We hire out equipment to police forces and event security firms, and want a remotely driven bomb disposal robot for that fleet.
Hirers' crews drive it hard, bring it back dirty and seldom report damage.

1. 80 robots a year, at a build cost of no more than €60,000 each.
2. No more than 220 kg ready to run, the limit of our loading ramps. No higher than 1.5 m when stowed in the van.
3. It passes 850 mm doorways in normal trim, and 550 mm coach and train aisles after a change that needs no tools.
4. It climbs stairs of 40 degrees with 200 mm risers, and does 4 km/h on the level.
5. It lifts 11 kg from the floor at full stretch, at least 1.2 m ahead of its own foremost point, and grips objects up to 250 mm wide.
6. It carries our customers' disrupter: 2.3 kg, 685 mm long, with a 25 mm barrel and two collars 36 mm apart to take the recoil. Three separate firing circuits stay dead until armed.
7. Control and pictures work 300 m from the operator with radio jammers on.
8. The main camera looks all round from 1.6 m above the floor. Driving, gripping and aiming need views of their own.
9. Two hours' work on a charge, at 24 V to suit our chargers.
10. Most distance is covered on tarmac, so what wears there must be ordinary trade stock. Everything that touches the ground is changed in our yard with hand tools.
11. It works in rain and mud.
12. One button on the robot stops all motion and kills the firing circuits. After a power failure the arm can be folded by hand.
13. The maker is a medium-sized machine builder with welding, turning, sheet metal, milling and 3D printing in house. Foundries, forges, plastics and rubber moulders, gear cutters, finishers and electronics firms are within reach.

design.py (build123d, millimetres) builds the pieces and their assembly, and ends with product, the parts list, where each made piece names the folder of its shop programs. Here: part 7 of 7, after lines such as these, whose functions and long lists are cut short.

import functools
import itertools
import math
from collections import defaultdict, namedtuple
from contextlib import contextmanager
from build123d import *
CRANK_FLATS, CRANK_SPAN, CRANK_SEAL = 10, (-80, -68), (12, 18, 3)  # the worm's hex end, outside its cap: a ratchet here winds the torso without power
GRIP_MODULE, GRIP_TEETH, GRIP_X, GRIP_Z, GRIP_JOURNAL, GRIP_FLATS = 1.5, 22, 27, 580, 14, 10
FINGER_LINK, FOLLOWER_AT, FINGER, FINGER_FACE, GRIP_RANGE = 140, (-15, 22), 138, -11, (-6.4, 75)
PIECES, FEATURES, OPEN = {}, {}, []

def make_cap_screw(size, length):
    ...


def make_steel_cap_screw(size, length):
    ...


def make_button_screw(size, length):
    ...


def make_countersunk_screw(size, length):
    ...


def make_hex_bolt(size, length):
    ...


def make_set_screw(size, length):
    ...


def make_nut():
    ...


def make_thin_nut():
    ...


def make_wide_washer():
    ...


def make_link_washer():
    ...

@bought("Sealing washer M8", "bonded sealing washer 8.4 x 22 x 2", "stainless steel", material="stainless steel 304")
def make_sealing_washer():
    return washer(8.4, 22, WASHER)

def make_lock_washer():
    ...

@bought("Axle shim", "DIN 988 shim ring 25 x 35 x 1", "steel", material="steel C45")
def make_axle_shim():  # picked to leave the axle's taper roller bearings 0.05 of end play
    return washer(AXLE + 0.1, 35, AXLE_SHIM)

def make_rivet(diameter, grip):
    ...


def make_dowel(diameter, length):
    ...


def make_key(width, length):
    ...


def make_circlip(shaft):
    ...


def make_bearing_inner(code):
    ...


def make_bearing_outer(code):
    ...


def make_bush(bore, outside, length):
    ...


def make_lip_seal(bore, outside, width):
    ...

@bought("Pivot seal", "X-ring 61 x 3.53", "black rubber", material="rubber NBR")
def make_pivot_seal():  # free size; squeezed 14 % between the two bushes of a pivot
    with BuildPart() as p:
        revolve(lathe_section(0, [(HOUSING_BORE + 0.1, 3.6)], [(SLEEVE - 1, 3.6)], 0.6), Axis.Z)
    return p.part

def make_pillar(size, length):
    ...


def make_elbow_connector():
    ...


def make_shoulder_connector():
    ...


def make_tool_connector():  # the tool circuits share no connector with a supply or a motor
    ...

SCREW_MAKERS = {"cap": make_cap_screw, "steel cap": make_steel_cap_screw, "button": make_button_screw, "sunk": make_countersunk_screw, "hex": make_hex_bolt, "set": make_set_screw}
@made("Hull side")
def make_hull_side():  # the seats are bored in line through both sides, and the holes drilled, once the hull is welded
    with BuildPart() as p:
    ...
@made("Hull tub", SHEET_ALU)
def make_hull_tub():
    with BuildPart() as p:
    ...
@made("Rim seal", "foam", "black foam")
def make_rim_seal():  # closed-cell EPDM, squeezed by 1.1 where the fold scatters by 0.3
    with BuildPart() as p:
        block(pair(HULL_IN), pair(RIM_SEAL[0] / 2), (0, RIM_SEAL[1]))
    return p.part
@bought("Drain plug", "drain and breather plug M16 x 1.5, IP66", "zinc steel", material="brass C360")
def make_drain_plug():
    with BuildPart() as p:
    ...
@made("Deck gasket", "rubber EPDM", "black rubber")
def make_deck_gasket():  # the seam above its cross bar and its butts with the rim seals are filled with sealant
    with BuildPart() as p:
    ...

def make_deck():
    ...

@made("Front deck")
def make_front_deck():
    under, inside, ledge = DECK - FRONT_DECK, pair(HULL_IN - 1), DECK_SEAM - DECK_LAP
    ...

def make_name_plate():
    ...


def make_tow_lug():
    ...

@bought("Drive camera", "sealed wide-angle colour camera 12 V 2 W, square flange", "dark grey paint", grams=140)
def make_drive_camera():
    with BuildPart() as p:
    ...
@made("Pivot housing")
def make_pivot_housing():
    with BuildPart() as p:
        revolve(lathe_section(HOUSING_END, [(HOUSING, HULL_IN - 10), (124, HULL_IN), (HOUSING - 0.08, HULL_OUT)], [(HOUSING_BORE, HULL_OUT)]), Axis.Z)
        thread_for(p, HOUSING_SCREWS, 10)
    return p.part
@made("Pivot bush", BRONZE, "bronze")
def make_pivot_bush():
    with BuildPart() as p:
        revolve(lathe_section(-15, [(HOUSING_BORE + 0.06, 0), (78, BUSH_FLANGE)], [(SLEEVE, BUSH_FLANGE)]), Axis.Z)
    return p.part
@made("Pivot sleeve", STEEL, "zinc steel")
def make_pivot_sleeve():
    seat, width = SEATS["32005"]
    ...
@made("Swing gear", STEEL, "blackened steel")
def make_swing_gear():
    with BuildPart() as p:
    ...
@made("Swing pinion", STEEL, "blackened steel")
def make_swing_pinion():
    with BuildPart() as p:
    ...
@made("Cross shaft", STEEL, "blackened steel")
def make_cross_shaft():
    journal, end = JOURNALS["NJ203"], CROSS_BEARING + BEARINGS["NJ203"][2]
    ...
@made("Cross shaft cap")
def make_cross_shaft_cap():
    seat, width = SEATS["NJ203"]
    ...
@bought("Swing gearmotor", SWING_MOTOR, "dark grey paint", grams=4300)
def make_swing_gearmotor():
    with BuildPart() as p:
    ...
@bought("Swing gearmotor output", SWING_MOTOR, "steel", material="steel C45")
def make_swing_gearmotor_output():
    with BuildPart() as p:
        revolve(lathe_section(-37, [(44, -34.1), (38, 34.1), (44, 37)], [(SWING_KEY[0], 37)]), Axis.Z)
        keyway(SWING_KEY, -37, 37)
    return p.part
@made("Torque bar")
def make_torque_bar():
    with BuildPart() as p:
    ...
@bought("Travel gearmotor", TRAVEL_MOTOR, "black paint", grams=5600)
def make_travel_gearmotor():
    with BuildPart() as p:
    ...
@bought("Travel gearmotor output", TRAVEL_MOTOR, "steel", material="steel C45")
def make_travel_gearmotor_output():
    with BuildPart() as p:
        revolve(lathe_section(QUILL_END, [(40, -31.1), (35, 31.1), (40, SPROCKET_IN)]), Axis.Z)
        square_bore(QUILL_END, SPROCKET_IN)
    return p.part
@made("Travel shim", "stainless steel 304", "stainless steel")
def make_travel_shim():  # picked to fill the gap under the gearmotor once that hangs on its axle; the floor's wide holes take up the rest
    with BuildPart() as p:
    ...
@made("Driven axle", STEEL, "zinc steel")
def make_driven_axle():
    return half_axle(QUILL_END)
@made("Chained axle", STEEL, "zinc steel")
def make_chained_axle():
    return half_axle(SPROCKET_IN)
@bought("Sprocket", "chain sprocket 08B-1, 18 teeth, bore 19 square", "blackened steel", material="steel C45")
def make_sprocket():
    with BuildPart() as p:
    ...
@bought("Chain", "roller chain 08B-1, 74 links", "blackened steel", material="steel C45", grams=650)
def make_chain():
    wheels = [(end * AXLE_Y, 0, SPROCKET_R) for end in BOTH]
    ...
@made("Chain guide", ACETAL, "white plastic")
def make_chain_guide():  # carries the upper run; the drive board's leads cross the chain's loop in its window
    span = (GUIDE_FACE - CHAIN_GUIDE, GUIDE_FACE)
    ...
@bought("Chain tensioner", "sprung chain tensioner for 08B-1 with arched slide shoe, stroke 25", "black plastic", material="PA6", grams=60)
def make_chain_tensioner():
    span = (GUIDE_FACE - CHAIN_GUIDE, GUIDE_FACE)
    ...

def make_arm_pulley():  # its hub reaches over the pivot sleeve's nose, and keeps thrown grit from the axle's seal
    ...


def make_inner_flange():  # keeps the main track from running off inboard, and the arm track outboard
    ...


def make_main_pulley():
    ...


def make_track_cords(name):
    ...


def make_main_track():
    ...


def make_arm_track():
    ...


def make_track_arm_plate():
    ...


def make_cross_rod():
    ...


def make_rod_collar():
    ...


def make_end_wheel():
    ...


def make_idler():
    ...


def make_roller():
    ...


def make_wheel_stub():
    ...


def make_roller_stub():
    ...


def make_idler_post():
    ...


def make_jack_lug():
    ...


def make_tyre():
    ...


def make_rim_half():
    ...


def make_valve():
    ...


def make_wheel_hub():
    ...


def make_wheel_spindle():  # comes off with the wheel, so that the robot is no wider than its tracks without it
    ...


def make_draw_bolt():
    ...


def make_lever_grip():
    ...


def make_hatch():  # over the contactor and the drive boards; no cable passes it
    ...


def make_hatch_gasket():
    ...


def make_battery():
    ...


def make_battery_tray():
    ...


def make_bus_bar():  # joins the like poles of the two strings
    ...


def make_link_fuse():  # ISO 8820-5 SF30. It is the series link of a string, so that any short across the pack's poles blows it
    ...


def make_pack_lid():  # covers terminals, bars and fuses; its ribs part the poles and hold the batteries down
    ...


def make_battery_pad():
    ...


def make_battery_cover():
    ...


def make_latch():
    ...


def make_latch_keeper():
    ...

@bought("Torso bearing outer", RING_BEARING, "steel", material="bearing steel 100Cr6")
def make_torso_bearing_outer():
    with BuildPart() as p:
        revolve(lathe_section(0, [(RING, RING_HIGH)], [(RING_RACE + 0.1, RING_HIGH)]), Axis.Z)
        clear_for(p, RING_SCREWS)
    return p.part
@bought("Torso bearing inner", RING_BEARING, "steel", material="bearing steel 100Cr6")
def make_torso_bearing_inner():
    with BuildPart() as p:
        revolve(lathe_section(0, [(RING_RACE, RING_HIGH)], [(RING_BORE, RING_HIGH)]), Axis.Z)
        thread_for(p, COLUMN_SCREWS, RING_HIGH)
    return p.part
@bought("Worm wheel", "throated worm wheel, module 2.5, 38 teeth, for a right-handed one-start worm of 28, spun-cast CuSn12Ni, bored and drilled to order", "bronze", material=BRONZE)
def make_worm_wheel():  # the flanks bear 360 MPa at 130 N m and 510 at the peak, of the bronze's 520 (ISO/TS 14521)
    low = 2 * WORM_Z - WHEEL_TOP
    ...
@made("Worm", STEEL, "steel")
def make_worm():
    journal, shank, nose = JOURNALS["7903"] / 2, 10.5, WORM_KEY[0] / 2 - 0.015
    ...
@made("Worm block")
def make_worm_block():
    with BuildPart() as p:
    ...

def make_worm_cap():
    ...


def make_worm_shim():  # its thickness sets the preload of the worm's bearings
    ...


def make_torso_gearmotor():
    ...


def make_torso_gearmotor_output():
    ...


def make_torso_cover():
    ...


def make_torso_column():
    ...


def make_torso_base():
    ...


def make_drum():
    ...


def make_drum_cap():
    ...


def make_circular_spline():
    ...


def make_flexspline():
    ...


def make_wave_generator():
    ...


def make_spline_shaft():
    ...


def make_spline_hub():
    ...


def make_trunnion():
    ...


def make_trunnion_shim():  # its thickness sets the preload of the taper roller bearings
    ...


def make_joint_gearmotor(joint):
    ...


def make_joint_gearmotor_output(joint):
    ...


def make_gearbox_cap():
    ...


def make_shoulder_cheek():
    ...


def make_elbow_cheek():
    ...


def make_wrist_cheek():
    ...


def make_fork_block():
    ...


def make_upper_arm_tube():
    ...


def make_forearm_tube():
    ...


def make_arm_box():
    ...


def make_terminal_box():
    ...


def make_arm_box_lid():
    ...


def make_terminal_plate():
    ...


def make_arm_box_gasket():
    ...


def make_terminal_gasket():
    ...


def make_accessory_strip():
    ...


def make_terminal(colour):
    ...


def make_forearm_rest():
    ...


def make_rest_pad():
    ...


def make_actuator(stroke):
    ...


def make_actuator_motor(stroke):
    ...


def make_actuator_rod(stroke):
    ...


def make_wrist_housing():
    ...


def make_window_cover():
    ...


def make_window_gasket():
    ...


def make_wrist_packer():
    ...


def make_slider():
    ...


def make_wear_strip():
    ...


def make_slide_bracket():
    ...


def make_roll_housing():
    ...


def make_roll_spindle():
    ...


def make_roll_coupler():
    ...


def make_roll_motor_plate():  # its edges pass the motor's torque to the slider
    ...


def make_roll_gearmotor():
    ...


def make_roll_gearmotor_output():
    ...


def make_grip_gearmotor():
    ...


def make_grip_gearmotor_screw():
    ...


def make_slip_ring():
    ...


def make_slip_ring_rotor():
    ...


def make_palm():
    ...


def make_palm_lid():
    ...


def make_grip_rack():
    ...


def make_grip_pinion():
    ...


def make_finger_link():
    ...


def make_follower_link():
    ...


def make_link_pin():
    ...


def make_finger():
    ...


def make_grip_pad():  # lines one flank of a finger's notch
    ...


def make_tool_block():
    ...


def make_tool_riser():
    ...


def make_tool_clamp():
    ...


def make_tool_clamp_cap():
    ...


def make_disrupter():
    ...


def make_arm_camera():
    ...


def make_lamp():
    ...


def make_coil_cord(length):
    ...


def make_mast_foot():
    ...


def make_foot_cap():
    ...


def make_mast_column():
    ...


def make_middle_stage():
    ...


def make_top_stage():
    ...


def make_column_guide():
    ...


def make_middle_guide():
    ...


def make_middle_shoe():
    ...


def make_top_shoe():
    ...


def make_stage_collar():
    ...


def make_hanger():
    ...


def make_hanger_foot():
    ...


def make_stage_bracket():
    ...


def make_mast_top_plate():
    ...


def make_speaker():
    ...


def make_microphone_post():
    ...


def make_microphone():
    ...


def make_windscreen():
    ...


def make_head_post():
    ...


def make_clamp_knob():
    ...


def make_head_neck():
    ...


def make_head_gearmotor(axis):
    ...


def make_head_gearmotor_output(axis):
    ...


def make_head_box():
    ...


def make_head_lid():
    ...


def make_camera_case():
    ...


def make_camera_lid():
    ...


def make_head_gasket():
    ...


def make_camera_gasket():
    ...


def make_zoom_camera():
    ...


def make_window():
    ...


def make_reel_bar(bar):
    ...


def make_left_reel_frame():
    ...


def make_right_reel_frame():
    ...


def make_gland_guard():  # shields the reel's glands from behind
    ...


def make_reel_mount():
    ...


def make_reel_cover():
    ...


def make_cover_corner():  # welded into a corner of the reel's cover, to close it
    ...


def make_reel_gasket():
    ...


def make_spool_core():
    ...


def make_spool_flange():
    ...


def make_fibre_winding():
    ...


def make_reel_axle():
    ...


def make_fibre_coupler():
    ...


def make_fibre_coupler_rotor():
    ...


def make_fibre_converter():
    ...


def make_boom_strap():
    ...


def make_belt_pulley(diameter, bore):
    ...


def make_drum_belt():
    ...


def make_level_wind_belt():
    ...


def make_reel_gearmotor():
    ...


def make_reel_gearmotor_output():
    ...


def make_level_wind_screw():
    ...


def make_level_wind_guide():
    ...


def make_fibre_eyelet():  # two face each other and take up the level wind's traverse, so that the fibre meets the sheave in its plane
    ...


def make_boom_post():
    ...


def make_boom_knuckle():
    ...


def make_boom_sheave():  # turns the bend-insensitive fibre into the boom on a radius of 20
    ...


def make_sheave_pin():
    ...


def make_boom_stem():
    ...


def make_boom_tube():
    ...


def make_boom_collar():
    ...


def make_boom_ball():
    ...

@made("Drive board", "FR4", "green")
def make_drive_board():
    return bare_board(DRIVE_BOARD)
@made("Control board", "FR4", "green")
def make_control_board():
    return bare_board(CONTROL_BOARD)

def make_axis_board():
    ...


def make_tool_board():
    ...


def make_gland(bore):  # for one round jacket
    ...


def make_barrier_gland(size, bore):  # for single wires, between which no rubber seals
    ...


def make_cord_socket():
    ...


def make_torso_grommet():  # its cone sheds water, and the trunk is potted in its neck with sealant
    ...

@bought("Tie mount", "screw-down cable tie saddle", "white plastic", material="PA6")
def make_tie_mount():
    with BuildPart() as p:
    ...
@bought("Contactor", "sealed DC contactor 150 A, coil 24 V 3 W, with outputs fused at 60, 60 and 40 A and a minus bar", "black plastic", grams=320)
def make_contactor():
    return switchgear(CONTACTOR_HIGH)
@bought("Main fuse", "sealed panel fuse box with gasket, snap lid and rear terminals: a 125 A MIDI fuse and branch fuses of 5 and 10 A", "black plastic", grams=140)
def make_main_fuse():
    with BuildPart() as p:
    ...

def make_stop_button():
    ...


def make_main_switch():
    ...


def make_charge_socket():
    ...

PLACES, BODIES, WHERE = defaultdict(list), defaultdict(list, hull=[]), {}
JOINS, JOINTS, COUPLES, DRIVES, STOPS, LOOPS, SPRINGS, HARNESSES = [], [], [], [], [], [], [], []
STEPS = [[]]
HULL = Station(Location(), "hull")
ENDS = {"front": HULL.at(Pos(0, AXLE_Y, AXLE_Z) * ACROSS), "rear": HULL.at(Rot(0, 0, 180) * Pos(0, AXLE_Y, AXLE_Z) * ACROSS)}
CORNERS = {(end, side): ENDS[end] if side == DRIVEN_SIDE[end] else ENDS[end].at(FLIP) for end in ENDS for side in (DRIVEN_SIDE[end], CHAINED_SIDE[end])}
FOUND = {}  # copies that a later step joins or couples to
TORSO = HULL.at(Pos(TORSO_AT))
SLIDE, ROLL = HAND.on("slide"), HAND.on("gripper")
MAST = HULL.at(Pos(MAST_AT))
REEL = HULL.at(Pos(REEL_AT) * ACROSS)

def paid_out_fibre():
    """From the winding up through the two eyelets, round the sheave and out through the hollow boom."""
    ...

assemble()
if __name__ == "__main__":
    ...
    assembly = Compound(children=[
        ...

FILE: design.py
        *[place * make_bearing_outer("7903") for place in PLACES["Bearing 7903 outer"]],  # Bearing 7903 outer
        *[place * make_bearing_inner("7903") for place in PLACES["Bearing 7903 inner"]],  # Bearing 7903 inner
        *[place * make_worm_shim() for place in PLACES["Worm shim"]],  # Worm shim
        *[place * make_worm_cap() for place in PLACES["Worm cap"]],  # Worm cap
        *[place * make_lip_seal(*CRANK_SEAL) for place in PLACES["Lip seal 12x18x3"]],  # Lip seal 12x18x3
        *[place * make_cap_screw(4, 12) for place in PLACES["Cap screw M4x12"]],  # Cap screw M4x12
        *[place * make_key(4, 20) for place in PLACES["Key 4x20"]],  # Key 4x20
        *[place * make_torso_cover() for place in PLACES["Torso cover"]],  # Torso cover
        *[place * make_lip_seal(80, 92, 5) for place in PLACES["Lip seal 80x92x5"]],  # Lip seal 80x92x5
        *[place * make_torso_column() for place in PLACES["Torso column"]],  # Torso column
        *[place * make_torso_base() for place in PLACES["Torso base"]],  # Torso base
        *[place * make_steel_cap_screw(5, 65) for place in PLACES["Cap screw M5x65"]],  # Cap screw M5x65
        *[place * make_torso_grommet() for place in PLACES["Torso grommet"]],  # Torso grommet
        *[place * make_microphone_post() for place in PLACES["Microphone post"]],  # Microphone post
        *[place * make_microphone() for place in PLACES["Microphone"]],  # Microphone
        *[place * make_windscreen() for place in PLACES["Windscreen"]],  # Windscreen
        *[place * make_button_screw(5, 16) for place in PLACES["Button screw M5x16"]],  # Button screw M5x16
        *[place * make_torso_gearmotor() for place in PLACES["Torso gearmotor"]],  # Torso gearmotor
        *[place * make_torso_gearmotor_output() for place in PLACES["Torso gearmotor output"]],  # Torso gearmotor output
        *[place * make_cap_screw(4, 35) for place in PLACES["Cap screw M4x35"]],  # Cap screw M4x35
        *[place * make_deck() for place in PLACES["Deck"]],  # Deck
        *[place * make_mast_foot() for place in PLACES["Mast foot"]],  # Mast foot
        *[place * make_cap_screw(5, 16) for place in PLACES["Cap screw M5x16"]],  # Cap screw M5x16
        *[place * make_gland(3) for place in PLACES["Gland 3 mm"]],  # Gland 3 mm
        *[place * make_stop_button() for place in PLACES["Stop button"]],  # Stop button
        *[place * make_main_switch() for place in PLACES["Main switch"]],  # Main switch
        *[place * make_charge_socket() for place in PLACES["Charge socket"]],  # Charge socket
        *[place * make_name_plate() for place in PLACES["Name plate"]],  # Name plate
        *[place * make_tow_lug() for place in PLACES["Tow lug"]],  # Tow lug
        *[place * make_cap_screw(6, 35) for place in PLACES["Cap screw M6x35"]],  # Cap screw M6x35
        *[place * make_hatch_gasket() for place in PLACES["Hatch gasket"]],  # Hatch gasket
        *[place * make_hatch() for place in PLACES["Hatch"]],  # Hatch
        *[place * make_gland(9) for place in PLACES["Gland 9 mm"]],  # Gland 9 mm
        *[place * make_barrier_gland(16, 3) for place in PLACES["Barrier gland M16x3"]],  # Barrier gland M16x3
        *[place * make_barrier_gland(16, 4) for place in PLACES["Barrier gland M16x4"]],  # Barrier gland M16x4
        *[place * make_barrier_gland(16, 4.5) for place in PLACES["Barrier gland M16x4.5"]],  # Barrier gland M16x4.5
        *[place * make_barrier_gland(16, 5) for place in PLACES["Barrier gland M16x5"]],  # Barrier gland M16x5
        *[place * make_barrier_gland(16, 6) for place in PLACES["Barrier gland M16x6"]],  # Barrier gland M16x6
        *[place * make_barrier_gland(25, 5) for place in PLACES["Barrier gland M25x5"]],  # Barrier gland M25x5
        *[place * make_countersunk_screw(5, 12) for place in PLACES["Countersunk screw M5x12"]],  # Countersunk screw M5x12
        *[place * make_battery_tray() for place in PLACES["Battery tray"]],  # Battery tray
        *[place * make_battery() for place in PLACES["Battery"]],  # Battery
        *[place * make_bus_bar() for place in PLACES["Bus bar"]],  # Bus bar
        *[place * make_link_fuse() for place in PLACES["Link fuse"]],  # Link fuse
        *[place * make_pack_lid() for place in PLACES["Pack lid"]],  # Pack lid
        *[place * make_battery_cover() for place in PLACES["Battery cover"]],  # Battery cover
        *[place * make_battery_pad() for place in PLACES["Battery pad"]],  # Battery pad
        *[place * make_latch_keeper() for place in PLACES["Latch keeper"]],  # Latch keeper
        *[place * make_button_screw(3, 8) for place in PLACES["Button screw M3x8"]],  # Button screw M3x8
        *[place * make_latch() for place in PLACES["Latch"]],  # Latch
        *[place * make_button_screw(3, 5) for place in PLACES["Button screw M3x5"]],  # Button screw M3x5
        *[place * make_track_arm_plate() for place in PLACES["Track arm plate"]],  # Track arm plate
        *[place * make_dowel(8, 16) for place in PLACES["Dowel 8x16"]],  # Dowel 8x16
        *[place * make_button_screw(6, 16) for place in PLACES["Button screw M6x16"]],  # Button screw M6x16
        *[place * make_arm_pulley() for place in PLACES["Arm pulley"]],  # Arm pulley
        *[place * make_end_wheel() for place in PLACES["End wheel"]],  # End wheel
        *[place * make_bush(22, 27, 45) for place in PLACES["Bush 22x27x45"]],  # Bush 22x27x45
        *[place * make_wheel_stub() for place in PLACES["Wheel stub"]],  # Wheel stub
        *[place * make_thin_nut() for place in PLACES["Thin nut M12"]],  # Thin nut M12
        *[place * make_idler() for place in PLACES["Idler"]],  # Idler
        *[place * make_roller() for place in PLACES["Roller"]],  # Roller
        *[place * make_roller_stub() for place in PLACES["Roller stub"]],  # Roller stub
        *[place * make_track_cords("Arm") for place in PLACES["Arm track cords"]],  # Arm track cords
        *[place * make_arm_track() for place in PLACES["Arm track"]],  # Arm track
        *[place * make_cross_rod() for place in PLACES["Cross rod"]],  # Cross rod
        *[place * make_rod_collar() for place in PLACES["Rod collar"]],  # Rod collar
        *[place * make_cap_screw(8, 25) for place in PLACES["Cap screw M8x25"]],  # Cap screw M8x25
        *[place * make_inner_flange() for place in PLACES["Inner flange"]],  # Inner flange
        *[place * make_main_pulley() for place in PLACES["Main pulley"]],  # Main pulley
        *[place * make_circlip(40) for place in PLACES["Circlip 40"]],  # Circlip 40
        *[place * make_idler_post() for place in PLACES["Idler post"]],  # Idler post
        *[place * make_cap_screw(6, 22) for place in PLACES["Cap screw M6x22"]],  # Cap screw M6x22
        *[place * make_jack_lug() for place in PLACES["Jack lug"]],  # Jack lug
        *[place * make_cap_screw(5, 25) for place in PLACES["Cap screw M5x25"]],  # Cap screw M5x25
        *[place * make_hex_bolt(6, 35) for place in PLACES["Hex bolt M6x35"]],  # Hex bolt M6x35
        *[place * make_track_cords("Main") for place in PLACES["Main track cords"]],  # Main track cords
        *[place * make_main_track() for place in PLACES["Main track"]],  # Main track
        *[place * make_wheel_hub() for place in PLACES["Wheel hub"]],  # Wheel hub
        *[place * make_wheel_spindle() for place in PLACES["Wheel spindle"]],  # Wheel spindle
        *[place * make_dowel(10, 30) for place in PLACES["Dowel 10x30"]],  # Dowel 10x30
        *[place * make_tyre() for place in PLACES["Tyre"]],  # Tyre
        *[place * make_rim_half() for place in PLACES["Rim half"]],  # Rim half
        *[place * make_hex_bolt(6, 12) for place in PLACES["Hex bolt M6x12"]],  # Hex bolt M6x12
        *[place * make_nut() for place in PLACES["Nut M6"]],  # Nut M6
        *[place * make_valve() for place in PLACES["Valve"]],  # Valve
        *[place * make_hex_bolt(8, 20) for place in PLACES["Hex bolt M8x20"]],  # Hex bolt M8x20
        *[place * make_draw_bolt() for place in PLACES["Draw bolt"]],  # Draw bolt
        *[place * make_lock_washer() for place in PLACES["Lock washer M12"]],  # Lock washer M12
        *[place * make_dowel(8, 60) for place in PLACES["Dowel 8x60"]],  # Dowel 8x60
        *[place * make_lever_grip() for place in PLACES["Lever grip"]],  # Lever grip
        *[place * make_shoulder_cheek() for place in PLACES["Shoulder cheek"]],  # Shoulder cheek
        *[place * make_dowel(10, 24) for place in PLACES["Dowel 10x24"]],  # Dowel 10x24
        *[place * make_drum() for place in PLACES["Drum"]],  # Drum
        *[place * make_flexspline() for place in PLACES["Flexspline"]],  # Flexspline
        *[place * make_spline_shaft() for place in PLACES["Spline shaft"]],  # Spline shaft
        *[place * make_dowel(8, 20) for place in PLACES["Dowel 8x20"]],  # Dowel 8x20
        *[place * make_cap_screw(8, 20) for place in PLACES["Cap screw M8x20"]],  # Cap screw M8x20
        *[place * make_circular_spline() for place in PLACES["Circular spline"]],  # Circular spline
        *[place * make_wave_generator() for place in PLACES["Wave generator"]],  # Wave generator
        *[place * make_drum_cap() for place in PLACES["Drum cap"]],  # Drum cap
        *[place * make_cap_screw(6, 16) for place in PLACES["Cap screw M6x16"]],  # Cap screw M6x16
        *[place * make_bearing_outer("32907") for place in PLACES["Bearing 32907 outer"]],  # Bearing 32907 outer
        *[place * make_bearing_inner("32907") for place in PLACES["Bearing 32907 inner"]],  # Bearing 32907 inner
        *[place * make_lip_seal(42, 55, 4) for place in PLACES["Lip seal 42x55x4"]],  # Lip seal 42x55x4
        *[place * make_cap_screw(6, 40) for place in PLACES["Cap screw M6x40"]],  # Cap screw M6x40
        *[place * make_upper_arm_tube() for place in PLACES["Upper arm tube"]],  # Upper arm tube
        *[place * make_fork_block() for place in PLACES["Fork block"]],  # Fork block
        *[place * make_link_washer() for place in PLACES["Washer M10"]],  # Washer M10
        *[place * make_hex_bolt(10, 20) for place in PLACES["Hex bolt M10x20"]],  # Hex bolt M10x20
        *[place * make_forearm_rest() for place in PLACES["Forearm rest"]],  # Forearm rest
        *[place * make_cap_screw(6, 12) for place in PLACES["Cap screw M6x12"]],  # Cap screw M6x12
        *[place * make_rest_pad() for place in PLACES["Rest pad"]],  # Rest pad
        *[place * make_elbow_connector() for place in PLACES["Elbow connector"]],  # Elbow connector
        *[place * make_shoulder_connector() for place in PLACES["Shoulder connector"]],  # Shoulder connector
        *[place * make_tool_connector() for place in PLACES["Tool connector"]],  # Tool connector
        *[place * make_trunnion_shim() for place in PLACES["Trunnion shim"]],  # Trunnion shim
        *[place * make_trunnion() for place in PLACES["Trunnion"]],  # Trunnion
        *[place * make_countersunk_screw(8, 20) for place in PLACES["Countersunk screw M8x20"]],  # Countersunk screw M8x20
        *[place * make_spline_hub() for place in PLACES["Spline hub"]],  # Spline hub
        *[place * make_set_screw(5, 20) for place in PLACES["Set screw M5x20"]],  # Set screw M5x20
        *[place * make_joint_gearmotor("Shoulder") for place in PLACES["Shoulder gearmotor"]],  # Shoulder gearmotor
        *[place * make_joint_gearmotor_output("Shoulder") for place in PLACES["Shoulder gearmotor output"]],  # Shoulder gearmotor output
        *[place * make_cap_screw(5, 50) for place in PLACES["Cap screw M5x50"]],  # Cap screw M5x50
        *[place * make_cap_screw(6, 120) for place in PLACES["Cap screw M6x120"]],  # Cap screw M6x120
        *[place * make_gearbox_cap() for place in PLACES["Gearbox cap"]],  # Gearbox cap
        *[place * make_elbow_cheek() for place in PLACES["Elbow cheek"]],  # Elbow cheek
        *[place * make_forearm_tube() for place in PLACES["Forearm tube"]],  # Forearm tube
        *[place * make_joint_gearmotor("Elbow") for place in PLACES["Elbow gearmotor"]],  # Elbow gearmotor
        *[place * make_joint_gearmotor_output("Elbow") for place in PLACES["Elbow gearmotor output"]],  # Elbow gearmotor output
        *[place * make_wrist_cheek() for place in PLACES["Wrist cheek"]],  # Wrist cheek
        *[place * make_wrist_housing() for place in PLACES["Wrist housing"]],  # Wrist housing
        *[place * make_wrist_packer() for place in PLACES["Wrist packer"]],  # Wrist packer
        *[place * make_window_gasket() for place in PLACES["Window gasket"]],  # Window gasket
        *[place * make_window_cover() for place in PLACES["Window cover"]],  # Window cover
        *[place * make_hex_bolt(10, 50) for place in PLACES["Hex bolt M10x50"]],  # Hex bolt M10x50
        *[place * make_terminal("Red") for place in PLACES["Red terminal"]],  # Red terminal
        *[place * make_terminal("Black") for place in PLACES["Black terminal"]],  # Black terminal
        *[place * make_joint_gearmotor("Wrist") for place in PLACES["Wrist gearmotor"]],  # Wrist gearmotor
        *[place * make_joint_gearmotor_output("Wrist") for place in PLACES["Wrist gearmotor output"]],  # Wrist gearmotor output
        *[place * make_arm_box() for place in PLACES["Arm box"]],  # Arm box
        *[place * make_cap_screw(5, 10) for place in PLACES["Cap screw M5x10"]],  # Cap screw M5x10
        *[place * make_axis_board() for place in PLACES["Axis board"]],  # Axis board
        *[place * make_arm_box_gasket() for place in PLACES["Arm box gasket"]],  # Arm box gasket
        *[place * make_arm_box_lid() for place in PLACES["Arm box lid"]],  # Arm box lid
        *[place * make_accessory_strip() for place in PLACES["Accessory strip"]],  # Accessory strip
        *[place * make_tool_board() for place in PLACES["Tool board"]],  # Tool board
        *[place * make_terminal_box() for place in PLACES["Terminal box"]],  # Terminal box
        *[place * make_terminal_gasket() for place in PLACES["Terminal gasket"]],  # Terminal gasket
        *[place * make_terminal_plate() for place in PLACES["Terminal plate"]],  # Terminal plate
        *[place * make_button_screw(3, 10) for place in PLACES["Button screw M3x10"]],  # Button screw M3x10
        *[place * make_roll_housing() for place in PLACES["Roll housing"]],  # Roll housing
        *[place * make_bearing_outer("6809") for place in PLACES["Bearing 6809 outer"]],  # Bearing 6809 outer
        *[place * make_bearing_inner("6809") for place in PLACES["Bearing 6809 inner"]],  # Bearing 6809 inner
        *[place * make_palm() for place in PLACES["Palm"]],  # Palm
        *[place * make_bush(14, 16, 8) for place in PLACES["Bush 14x16x8"]],  # Bush 14x16x8
        *[place * make_grip_rack() for place in PLACES["Grip rack"]],  # Grip rack
        *[place * make_grip_pinion() for place in PLACES["Grip pinion"]],  # Grip pinion
        *[place * make_palm_lid() for place in PLACES["Palm lid"]],  # Palm lid
        *[place * make_countersunk_screw(4, 16) for place in PLACES["Countersunk screw M4x16"]],  # Countersunk screw M4x16
        *[place * make_roll_spindle() for place in PLACES["Roll spindle"]],  # Roll spindle
        *[place * make_grip_gearmotor() for place in PLACES["Grip gearmotor"]],  # Grip gearmotor
        *[place * make_grip_gearmotor_screw() for place in PLACES["Grip gearmotor screw"]],  # Grip gearmotor screw
        *[place * make_countersunk_screw(3, 12) for place in PLACES["Countersunk screw M3x12"]],  # Countersunk screw M3x12
        *[place * make_finger_link() for place in PLACES["Finger link"]],  # Finger link
        *[place * make_wide_washer() for place in PLACES["Wide washer M5"]],  # Wide washer M5
        *[place * make_button_screw(5, 10) for place in PLACES["Button screw M5x10"]],  # Button screw M5x10
        *[place * make_finger() for place in PLACES["Finger"]],  # Finger
        *[place * make_grip_pad() for place in PLACES["Grip pad"]],  # Grip pad
        *[place * make_link_pin() for place in PLACES["Link pin"]],  # Link pin
        *[place * make_follower_link() for place in PLACES["Follower link"]],  # Follower link
        *[place * make_circlip(45) for place in PLACES["Circlip 45"]],  # Circlip 45
        *[place * make_roll_coupler() for place in PLACES["Roll coupler"]],  # Roll coupler
        *[place * make_pillar(5, 90) for place in PLACES["Pillar M5x90"]],  # Pillar M5x90
        *[place * make_roll_motor_plate() for place in PLACES["Roll motor plate"]],  # Roll motor plate
        *[place * make_roll_gearmotor() for place in PLACES["Roll gearmotor"]],  # Roll gearmotor
        *[place * make_roll_gearmotor_output() for place in PLACES["Roll gearmotor output"]],  # Roll gearmotor output
        *[place * make_countersunk_screw(4, 12) for place in PLACES["Countersunk screw M4x12"]],  # Countersunk screw M4x12
        *[place * make_key(4, 25) for place in PLACES["Key 4x25"]],  # Key 4x25
        *[place * make_slip_ring() for place in PLACES["Slip ring"]],  # Slip ring
        *[place * make_slip_ring_rotor() for place in PLACES["Slip ring rotor"]],  # Slip ring rotor
        *[place * make_cap_screw(3, 12) for place in PLACES["Cap screw M3x12"]],  # Cap screw M3x12
        *[place * make_cap_screw(5, 12) for place in PLACES["Cap screw M5x12"]],  # Cap screw M5x12
        *[place * make_set_screw(4, 5) for place in PLACES["Set screw M4x5"]],  # Set screw M4x5
        *[place * make_slider() for place in PLACES["Slider"]],  # Slider
        *[place * make_wear_strip() for place in PLACES["Wear strip"]],  # Wear strip
        *[place * make_countersunk_screw(3, 6) for place in PLACES["Countersunk screw M3x6"]],  # Countersunk screw M3x6
        *[place * make_arm_camera() for place in PLACES["Arm camera"]],  # Arm camera
        *[place * make_cap_screw(4, 20) for place in PLACES["Cap screw M4x20"]],  # Cap screw M4x20
        *[place * make_slide_bracket() for place in PLACES["Slide bracket"]],  # Slide bracket
        *[place * make_actuator(150) for place in PLACES["Actuator 150"]],  # Actuator 150
        *[place * make_actuator_motor(150) for place in PLACES["Actuator 150 motor"]],  # Actuator 150 motor
        *[place * make_actuator_rod(150) for place in PLACES["Actuator 150 rod"]],  # Actuator 150 rod
        *[place * make_cord_socket() for place in PLACES["Cord socket"]],  # Cord socket
        *[place * make_coil_cord(168) for place in PLACES["Coil cord 168"]],  # Coil cord 168
        *[place * make_tool_block() for place in PLACES["Tool block"]],  # Tool block
        *[place * make_cap_screw(6, 45) for place in PLACES["Cap screw M6x45"]],  # Cap screw M6x45
        *[place * make_tool_riser() for place in PLACES["Tool riser"]],  # Tool riser
        *[place * make_tool_clamp() for place in PLACES["Tool clamp"]],  # Tool clamp
        *[place * make_disrupter() for place in PLACES["Disrupter"]],  # Disrupter
        *[place * make_tool_clamp_cap() for place in PLACES["Tool clamp cap"]],  # Tool clamp cap
        *[place * make_lamp() for place in PLACES["Lamp"]],  # Lamp
        *[place * make_foot_cap() for place in PLACES["Foot cap"]],  # Foot cap
        *[place * make_mast_column() for place in PLACES["Mast column"]],  # Mast column
        *[place * make_middle_stage() for place in PLACES["Middle stage"]],  # Middle stage
        *[place * make_stage_collar() for place in PLACES["Stage collar"]],  # Stage collar
        *[place * make_column_guide() for place in PLACES["Column guide"]],  # Column guide
        *[place * make_middle_shoe() for place in PLACES["Middle shoe"]],  # Middle shoe
        *[place * make_top_stage() for place in PLACES["Top stage"]],  # Top stage
        *[place * make_stage_bracket() for place in PLACES["Stage bracket"]],  # Stage bracket
        *[place * make_mast_top_plate() for place in PLACES["Mast top plate"]],  # Mast top plate
        *[place * make_middle_guide() for place in PLACES["Middle guide"]],  # Middle guide
        *[place * make_top_shoe() for place in PLACES["Top shoe"]],  # Top shoe
        *[place * make_set_screw(4, 16) for place in PLACES["Set screw M4x16"]],  # Set screw M4x16
        *[place * make_coil_cord(545) for place in PLACES["Coil cord 545"]],  # Coil cord 545
        *[place * make_head_post() for place in PLACES["Head post"]],  # Head post
        *[place * make_actuator(305) for place in PLACES["Actuator 305"]],  # Actuator 305
        *[place * make_actuator_motor(305) for place in PLACES["Actuator 305 motor"]],  # Actuator 305 motor
        *[place * make_actuator_rod(305) for place in PLACES["Actuator 305 rod"]],  # Actuator 305 rod
        *[place * make_cap_screw(8, 30) for place in PLACES["Cap screw M8x30"]],  # Cap screw M8x30
        *[place * make_hanger() for place in PLACES["Hanger"]],  # Hanger
        *[place * make_hanger_foot() for place in PLACES["Hanger foot"]],  # Hanger foot
        *[place * make_cap_screw(6, 20) for place in PLACES["Cap screw M6x20"]],  # Cap screw M6x20
        *[place * make_speaker() for place in PLACES["Speaker"]],  # Speaker
        *[place * make_head_box() for place in PLACES["Head box"]],  # Head box
        *[place * make_head_gearmotor("Pan") for place in PLACES["Pan gearmotor"]],  # Pan gearmotor
        *[place * make_head_gearmotor_output("Pan") for place in PLACES["Pan gearmotor output"]],  # Pan gearmotor output
        *[place * make_countersunk_screw(3, 10) for place in PLACES["Countersunk screw M3x10"]],  # Countersunk screw M3x10
        *[place * make_head_gearmotor("Tilt") for place in PLACES["Tilt gearmotor"]],  # Tilt gearmotor
        *[place * make_head_gearmotor_output("Tilt") for place in PLACES["Tilt gearmotor output"]],  # Tilt gearmotor output
        *[place * make_head_neck() for place in PLACES["Head neck"]],  # Head neck
        *[place * make_set_screw(6, 12) for place in PLACES["Set screw M6x12"]],  # Set screw M6x12
        *[place * make_camera_case() for place in PLACES["Camera case"]],  # Camera case
        *[place * make_window() for place in PLACES["Window"]],  # Window
        *[place * make_dowel(4, 12) for place in PLACES["Dowel 4x12"]],  # Dowel 4x12
        *[place * make_zoom_camera() for place in PLACES["Zoom camera"]],  # Zoom camera
        *[place * make_camera_gasket() for place in PLACES["Camera gasket"]],  # Camera gasket
        *[place * make_camera_lid() for place in PLACES["Camera lid"]],  # Camera lid
        *[place * make_head_gasket() for place in PLACES["Head gasket"]],  # Head gasket
        *[place * make_head_lid() for place in PLACES["Head lid"]],  # Head lid
        *[place * make_clamp_knob() for place in PLACES["Clamp knob"]],  # Clamp knob
        *[place * make_left_reel_frame() for place in PLACES["Left reel frame"]],  # Left reel frame
        *[place * make_bush(12, 16, 9) for place in PLACES["Bush 12x16x9"]],  # Bush 12x16x9
        *[place * make_bush(10, 14, 9) for place in PLACES["Bush 10x14x9"]],  # Bush 10x14x9
        *[place * make_reel_bar("Top") for place in PLACES["Top reel bar"]],  # Top reel bar
        *[place * make_reel_bar("Front") for place in PLACES["Front reel bar"]],  # Front reel bar
        *[place * make_reel_bar("Rear") for place in PLACES["Rear reel bar"]],  # Rear reel bar
        *[place * make_boom_post() for place in PLACES["Boom post"]],  # Boom post
        *[place * make_countersunk_screw(8, 30) for place in PLACES["Countersunk screw M8x30"]],  # Countersunk screw M8x30
        *[place * make_fibre_converter() for place in PLACES["Fibre converter"]],  # Fibre converter
        *[place * make_reel_mount() for place in PLACES["Reel mount"]],  # Reel mount
        *[place * make_gland_guard() for place in PLACES["Gland guard"]],  # Gland guard
        *[place * make_cap_screw(8, 90) for place in PLACES["Cap screw M8x90"]],  # Cap screw M8x90
        *[place * make_spool_core() for place in PLACES["Spool core"]],  # Spool core
        *[place * make_reel_axle() for place in PLACES["Reel axle"]],  # Reel axle
        *[place * make_dowel(4, 20) for place in PLACES["Dowel 4x20"]],  # Dowel 4x20
        *[place * make_spool_flange() for place in PLACES["Spool flange"]],  # Spool flange
        *[place * make_fibre_winding() for place in PLACES["Fibre winding"]],  # Fibre winding
        *[place * make_level_wind_screw() for place in PLACES["Level wind screw"]],  # Level wind screw
        *[place * make_level_wind_guide() for place in PLACES["Level wind guide"]],  # Level wind guide
        *[place * make_right_reel_frame() for place in PLACES["Right reel frame"]],  # Right reel frame
        *[place * make_reel_gasket() for place in PLACES["Reel gasket"]],  # Reel gasket
        *[place * make_reel_gearmotor() for place in PLACES["Reel gearmotor"]],  # Reel gearmotor
        *[place * make_reel_gearmotor_output() for place in PLACES["Reel gearmotor output"]],  # Reel gearmotor output
        *[place * make_belt_pulley(25, 8) for place in PLACES["Belt pulley 25x8"]],  # Belt pulley 25x8
        *[place * make_belt_pulley(50, 12) for place in PLACES["Belt pulley 50x12"]],  # Belt pulley 50x12
        *[place * make_drum_belt() for place in PLACES["Drum belt"]],  # Drum belt
        *[place * make_belt_pulley(25, 10) for place in PLACES["Belt pulley 25x10"]],  # Belt pulley 25x10
        *[place * make_belt_pulley(25, 12) for place in PLACES["Belt pulley 25x12"]],  # Belt pulley 25x12
        *[place * make_level_wind_belt() for place in PLACES["Level wind belt"]],  # Level wind belt
        *[place * make_fibre_coupler() for place in PLACES["Fibre coupler"]],  # Fibre coupler
        *[place * make_fibre_coupler_rotor() for place in PLACES["Fibre coupler rotor"]],  # Fibre coupler rotor
        *[place * make_pillar(5, 60) for place in PLACES["Pillar M5x60"]],  # Pillar M5x60
        *[place * make_reel_cover() for place in PLACES["Reel cover"]],  # Reel cover
        *[place * make_cover_corner() for place in PLACES["Cover corner"]],  # Cover corner
        *[place * make_boom_strap() for place in PLACES["Boom strap"]],  # Boom strap
        *[place * make_rivet(4, 4.52) for place in PLACES["Rivet 4x4.52"]],  # Rivet 4x4.52
        *[place * make_button_screw(5, 8) for place in PLACES["Button screw M5x8"]],  # Button screw M5x8
        *[place * make_boom_knuckle() for place in PLACES["Boom knuckle"]],  # Boom knuckle
        *[place * make_fibre_eyelet() for place in PLACES["Fibre eyelet"]],  # Fibre eyelet
        *[place * make_button_screw(8, 40) for place in PLACES["Button screw M8x40"]],  # Button screw M8x40
        *[place * make_boom_sheave() for place in PLACES["Boom sheave"]],  # Boom sheave
        *[place * make_sheave_pin() for place in PLACES["Sheave pin"]],  # Sheave pin
        *[place * make_boom_stem() for place in PLACES["Boom stem"]],  # Boom stem
        *[place * make_boom_tube() for place in PLACES["Boom tube"]],  # Boom tube
        *[place * make_boom_collar() for place in PLACES["Boom collar"]],  # Boom collar
        *[place * make_boom_ball() for place in PLACES["Boom ball"]],  # Boom ball
    ])

    product = {
        "name": "Six-track bomb disposal robot with arm, camera mast and fibre reel",
        "yearly": 80,
        "pieces": PIECES,
        "bodies": BODIES,
        "joins": JOINS,
        "joints": JOINTS,
        "stops": STOPS,
        "loops": LOOPS,
        "couples": COUPLES,
        "springs": SPRINGS,
        "drives": DRIVES,
        "harnesses": HARNESSES,
        "cables": [paid_out_fibre()],
        "tools": [{"on": "Palm-1", "at": ROLL.point(0, 0, GRIP_Z + FINGER_LINK + 78), "payload_kg": 11}],
        "rolls": {"along": [0, 1, 0], "wheels": [[f"{end} {side} wheel", FOUND[end, side, "tyre"]] for end, side in CORNERS]},
        "order": STEPS[0],
        "show": [
            {"move": {"roll": 450, "front track arms": 35, "rear track arms": 35, "mast lower stage": 250, "mast upper stage": 250, "camera pan": 27}, "seconds": 1.5},
            {"move": {"shoulder": -72, "elbow": 62, "wrist pitch": -55, "grip": 60, "camera tilt": -30, "front track arms": -7, "rear track arms": 0}, "seconds": 1.5},
            {"move": {"shoulder": -78, "wrist slide": 90}, "seconds": 0.8},
            {"move": {"grip": 8}, "seconds": 0.6},
            {"move": {"shoulder": -55, "elbow": 85, "wrist pitch": -35, "torso": 55, "wrist roll": 90, "camera pan": 70, "camera tilt": 0}, "seconds": 1.5},
            {"move": {"roll": 0, "reel": 300, "torso": 0, "wrist slide": 0, "camera pan": 27}, "seconds": 1.4},
        ],
        "spec": {"grams": 220000, "size": [735, None, None], "volts": 24, "run_hours": 2},
    }
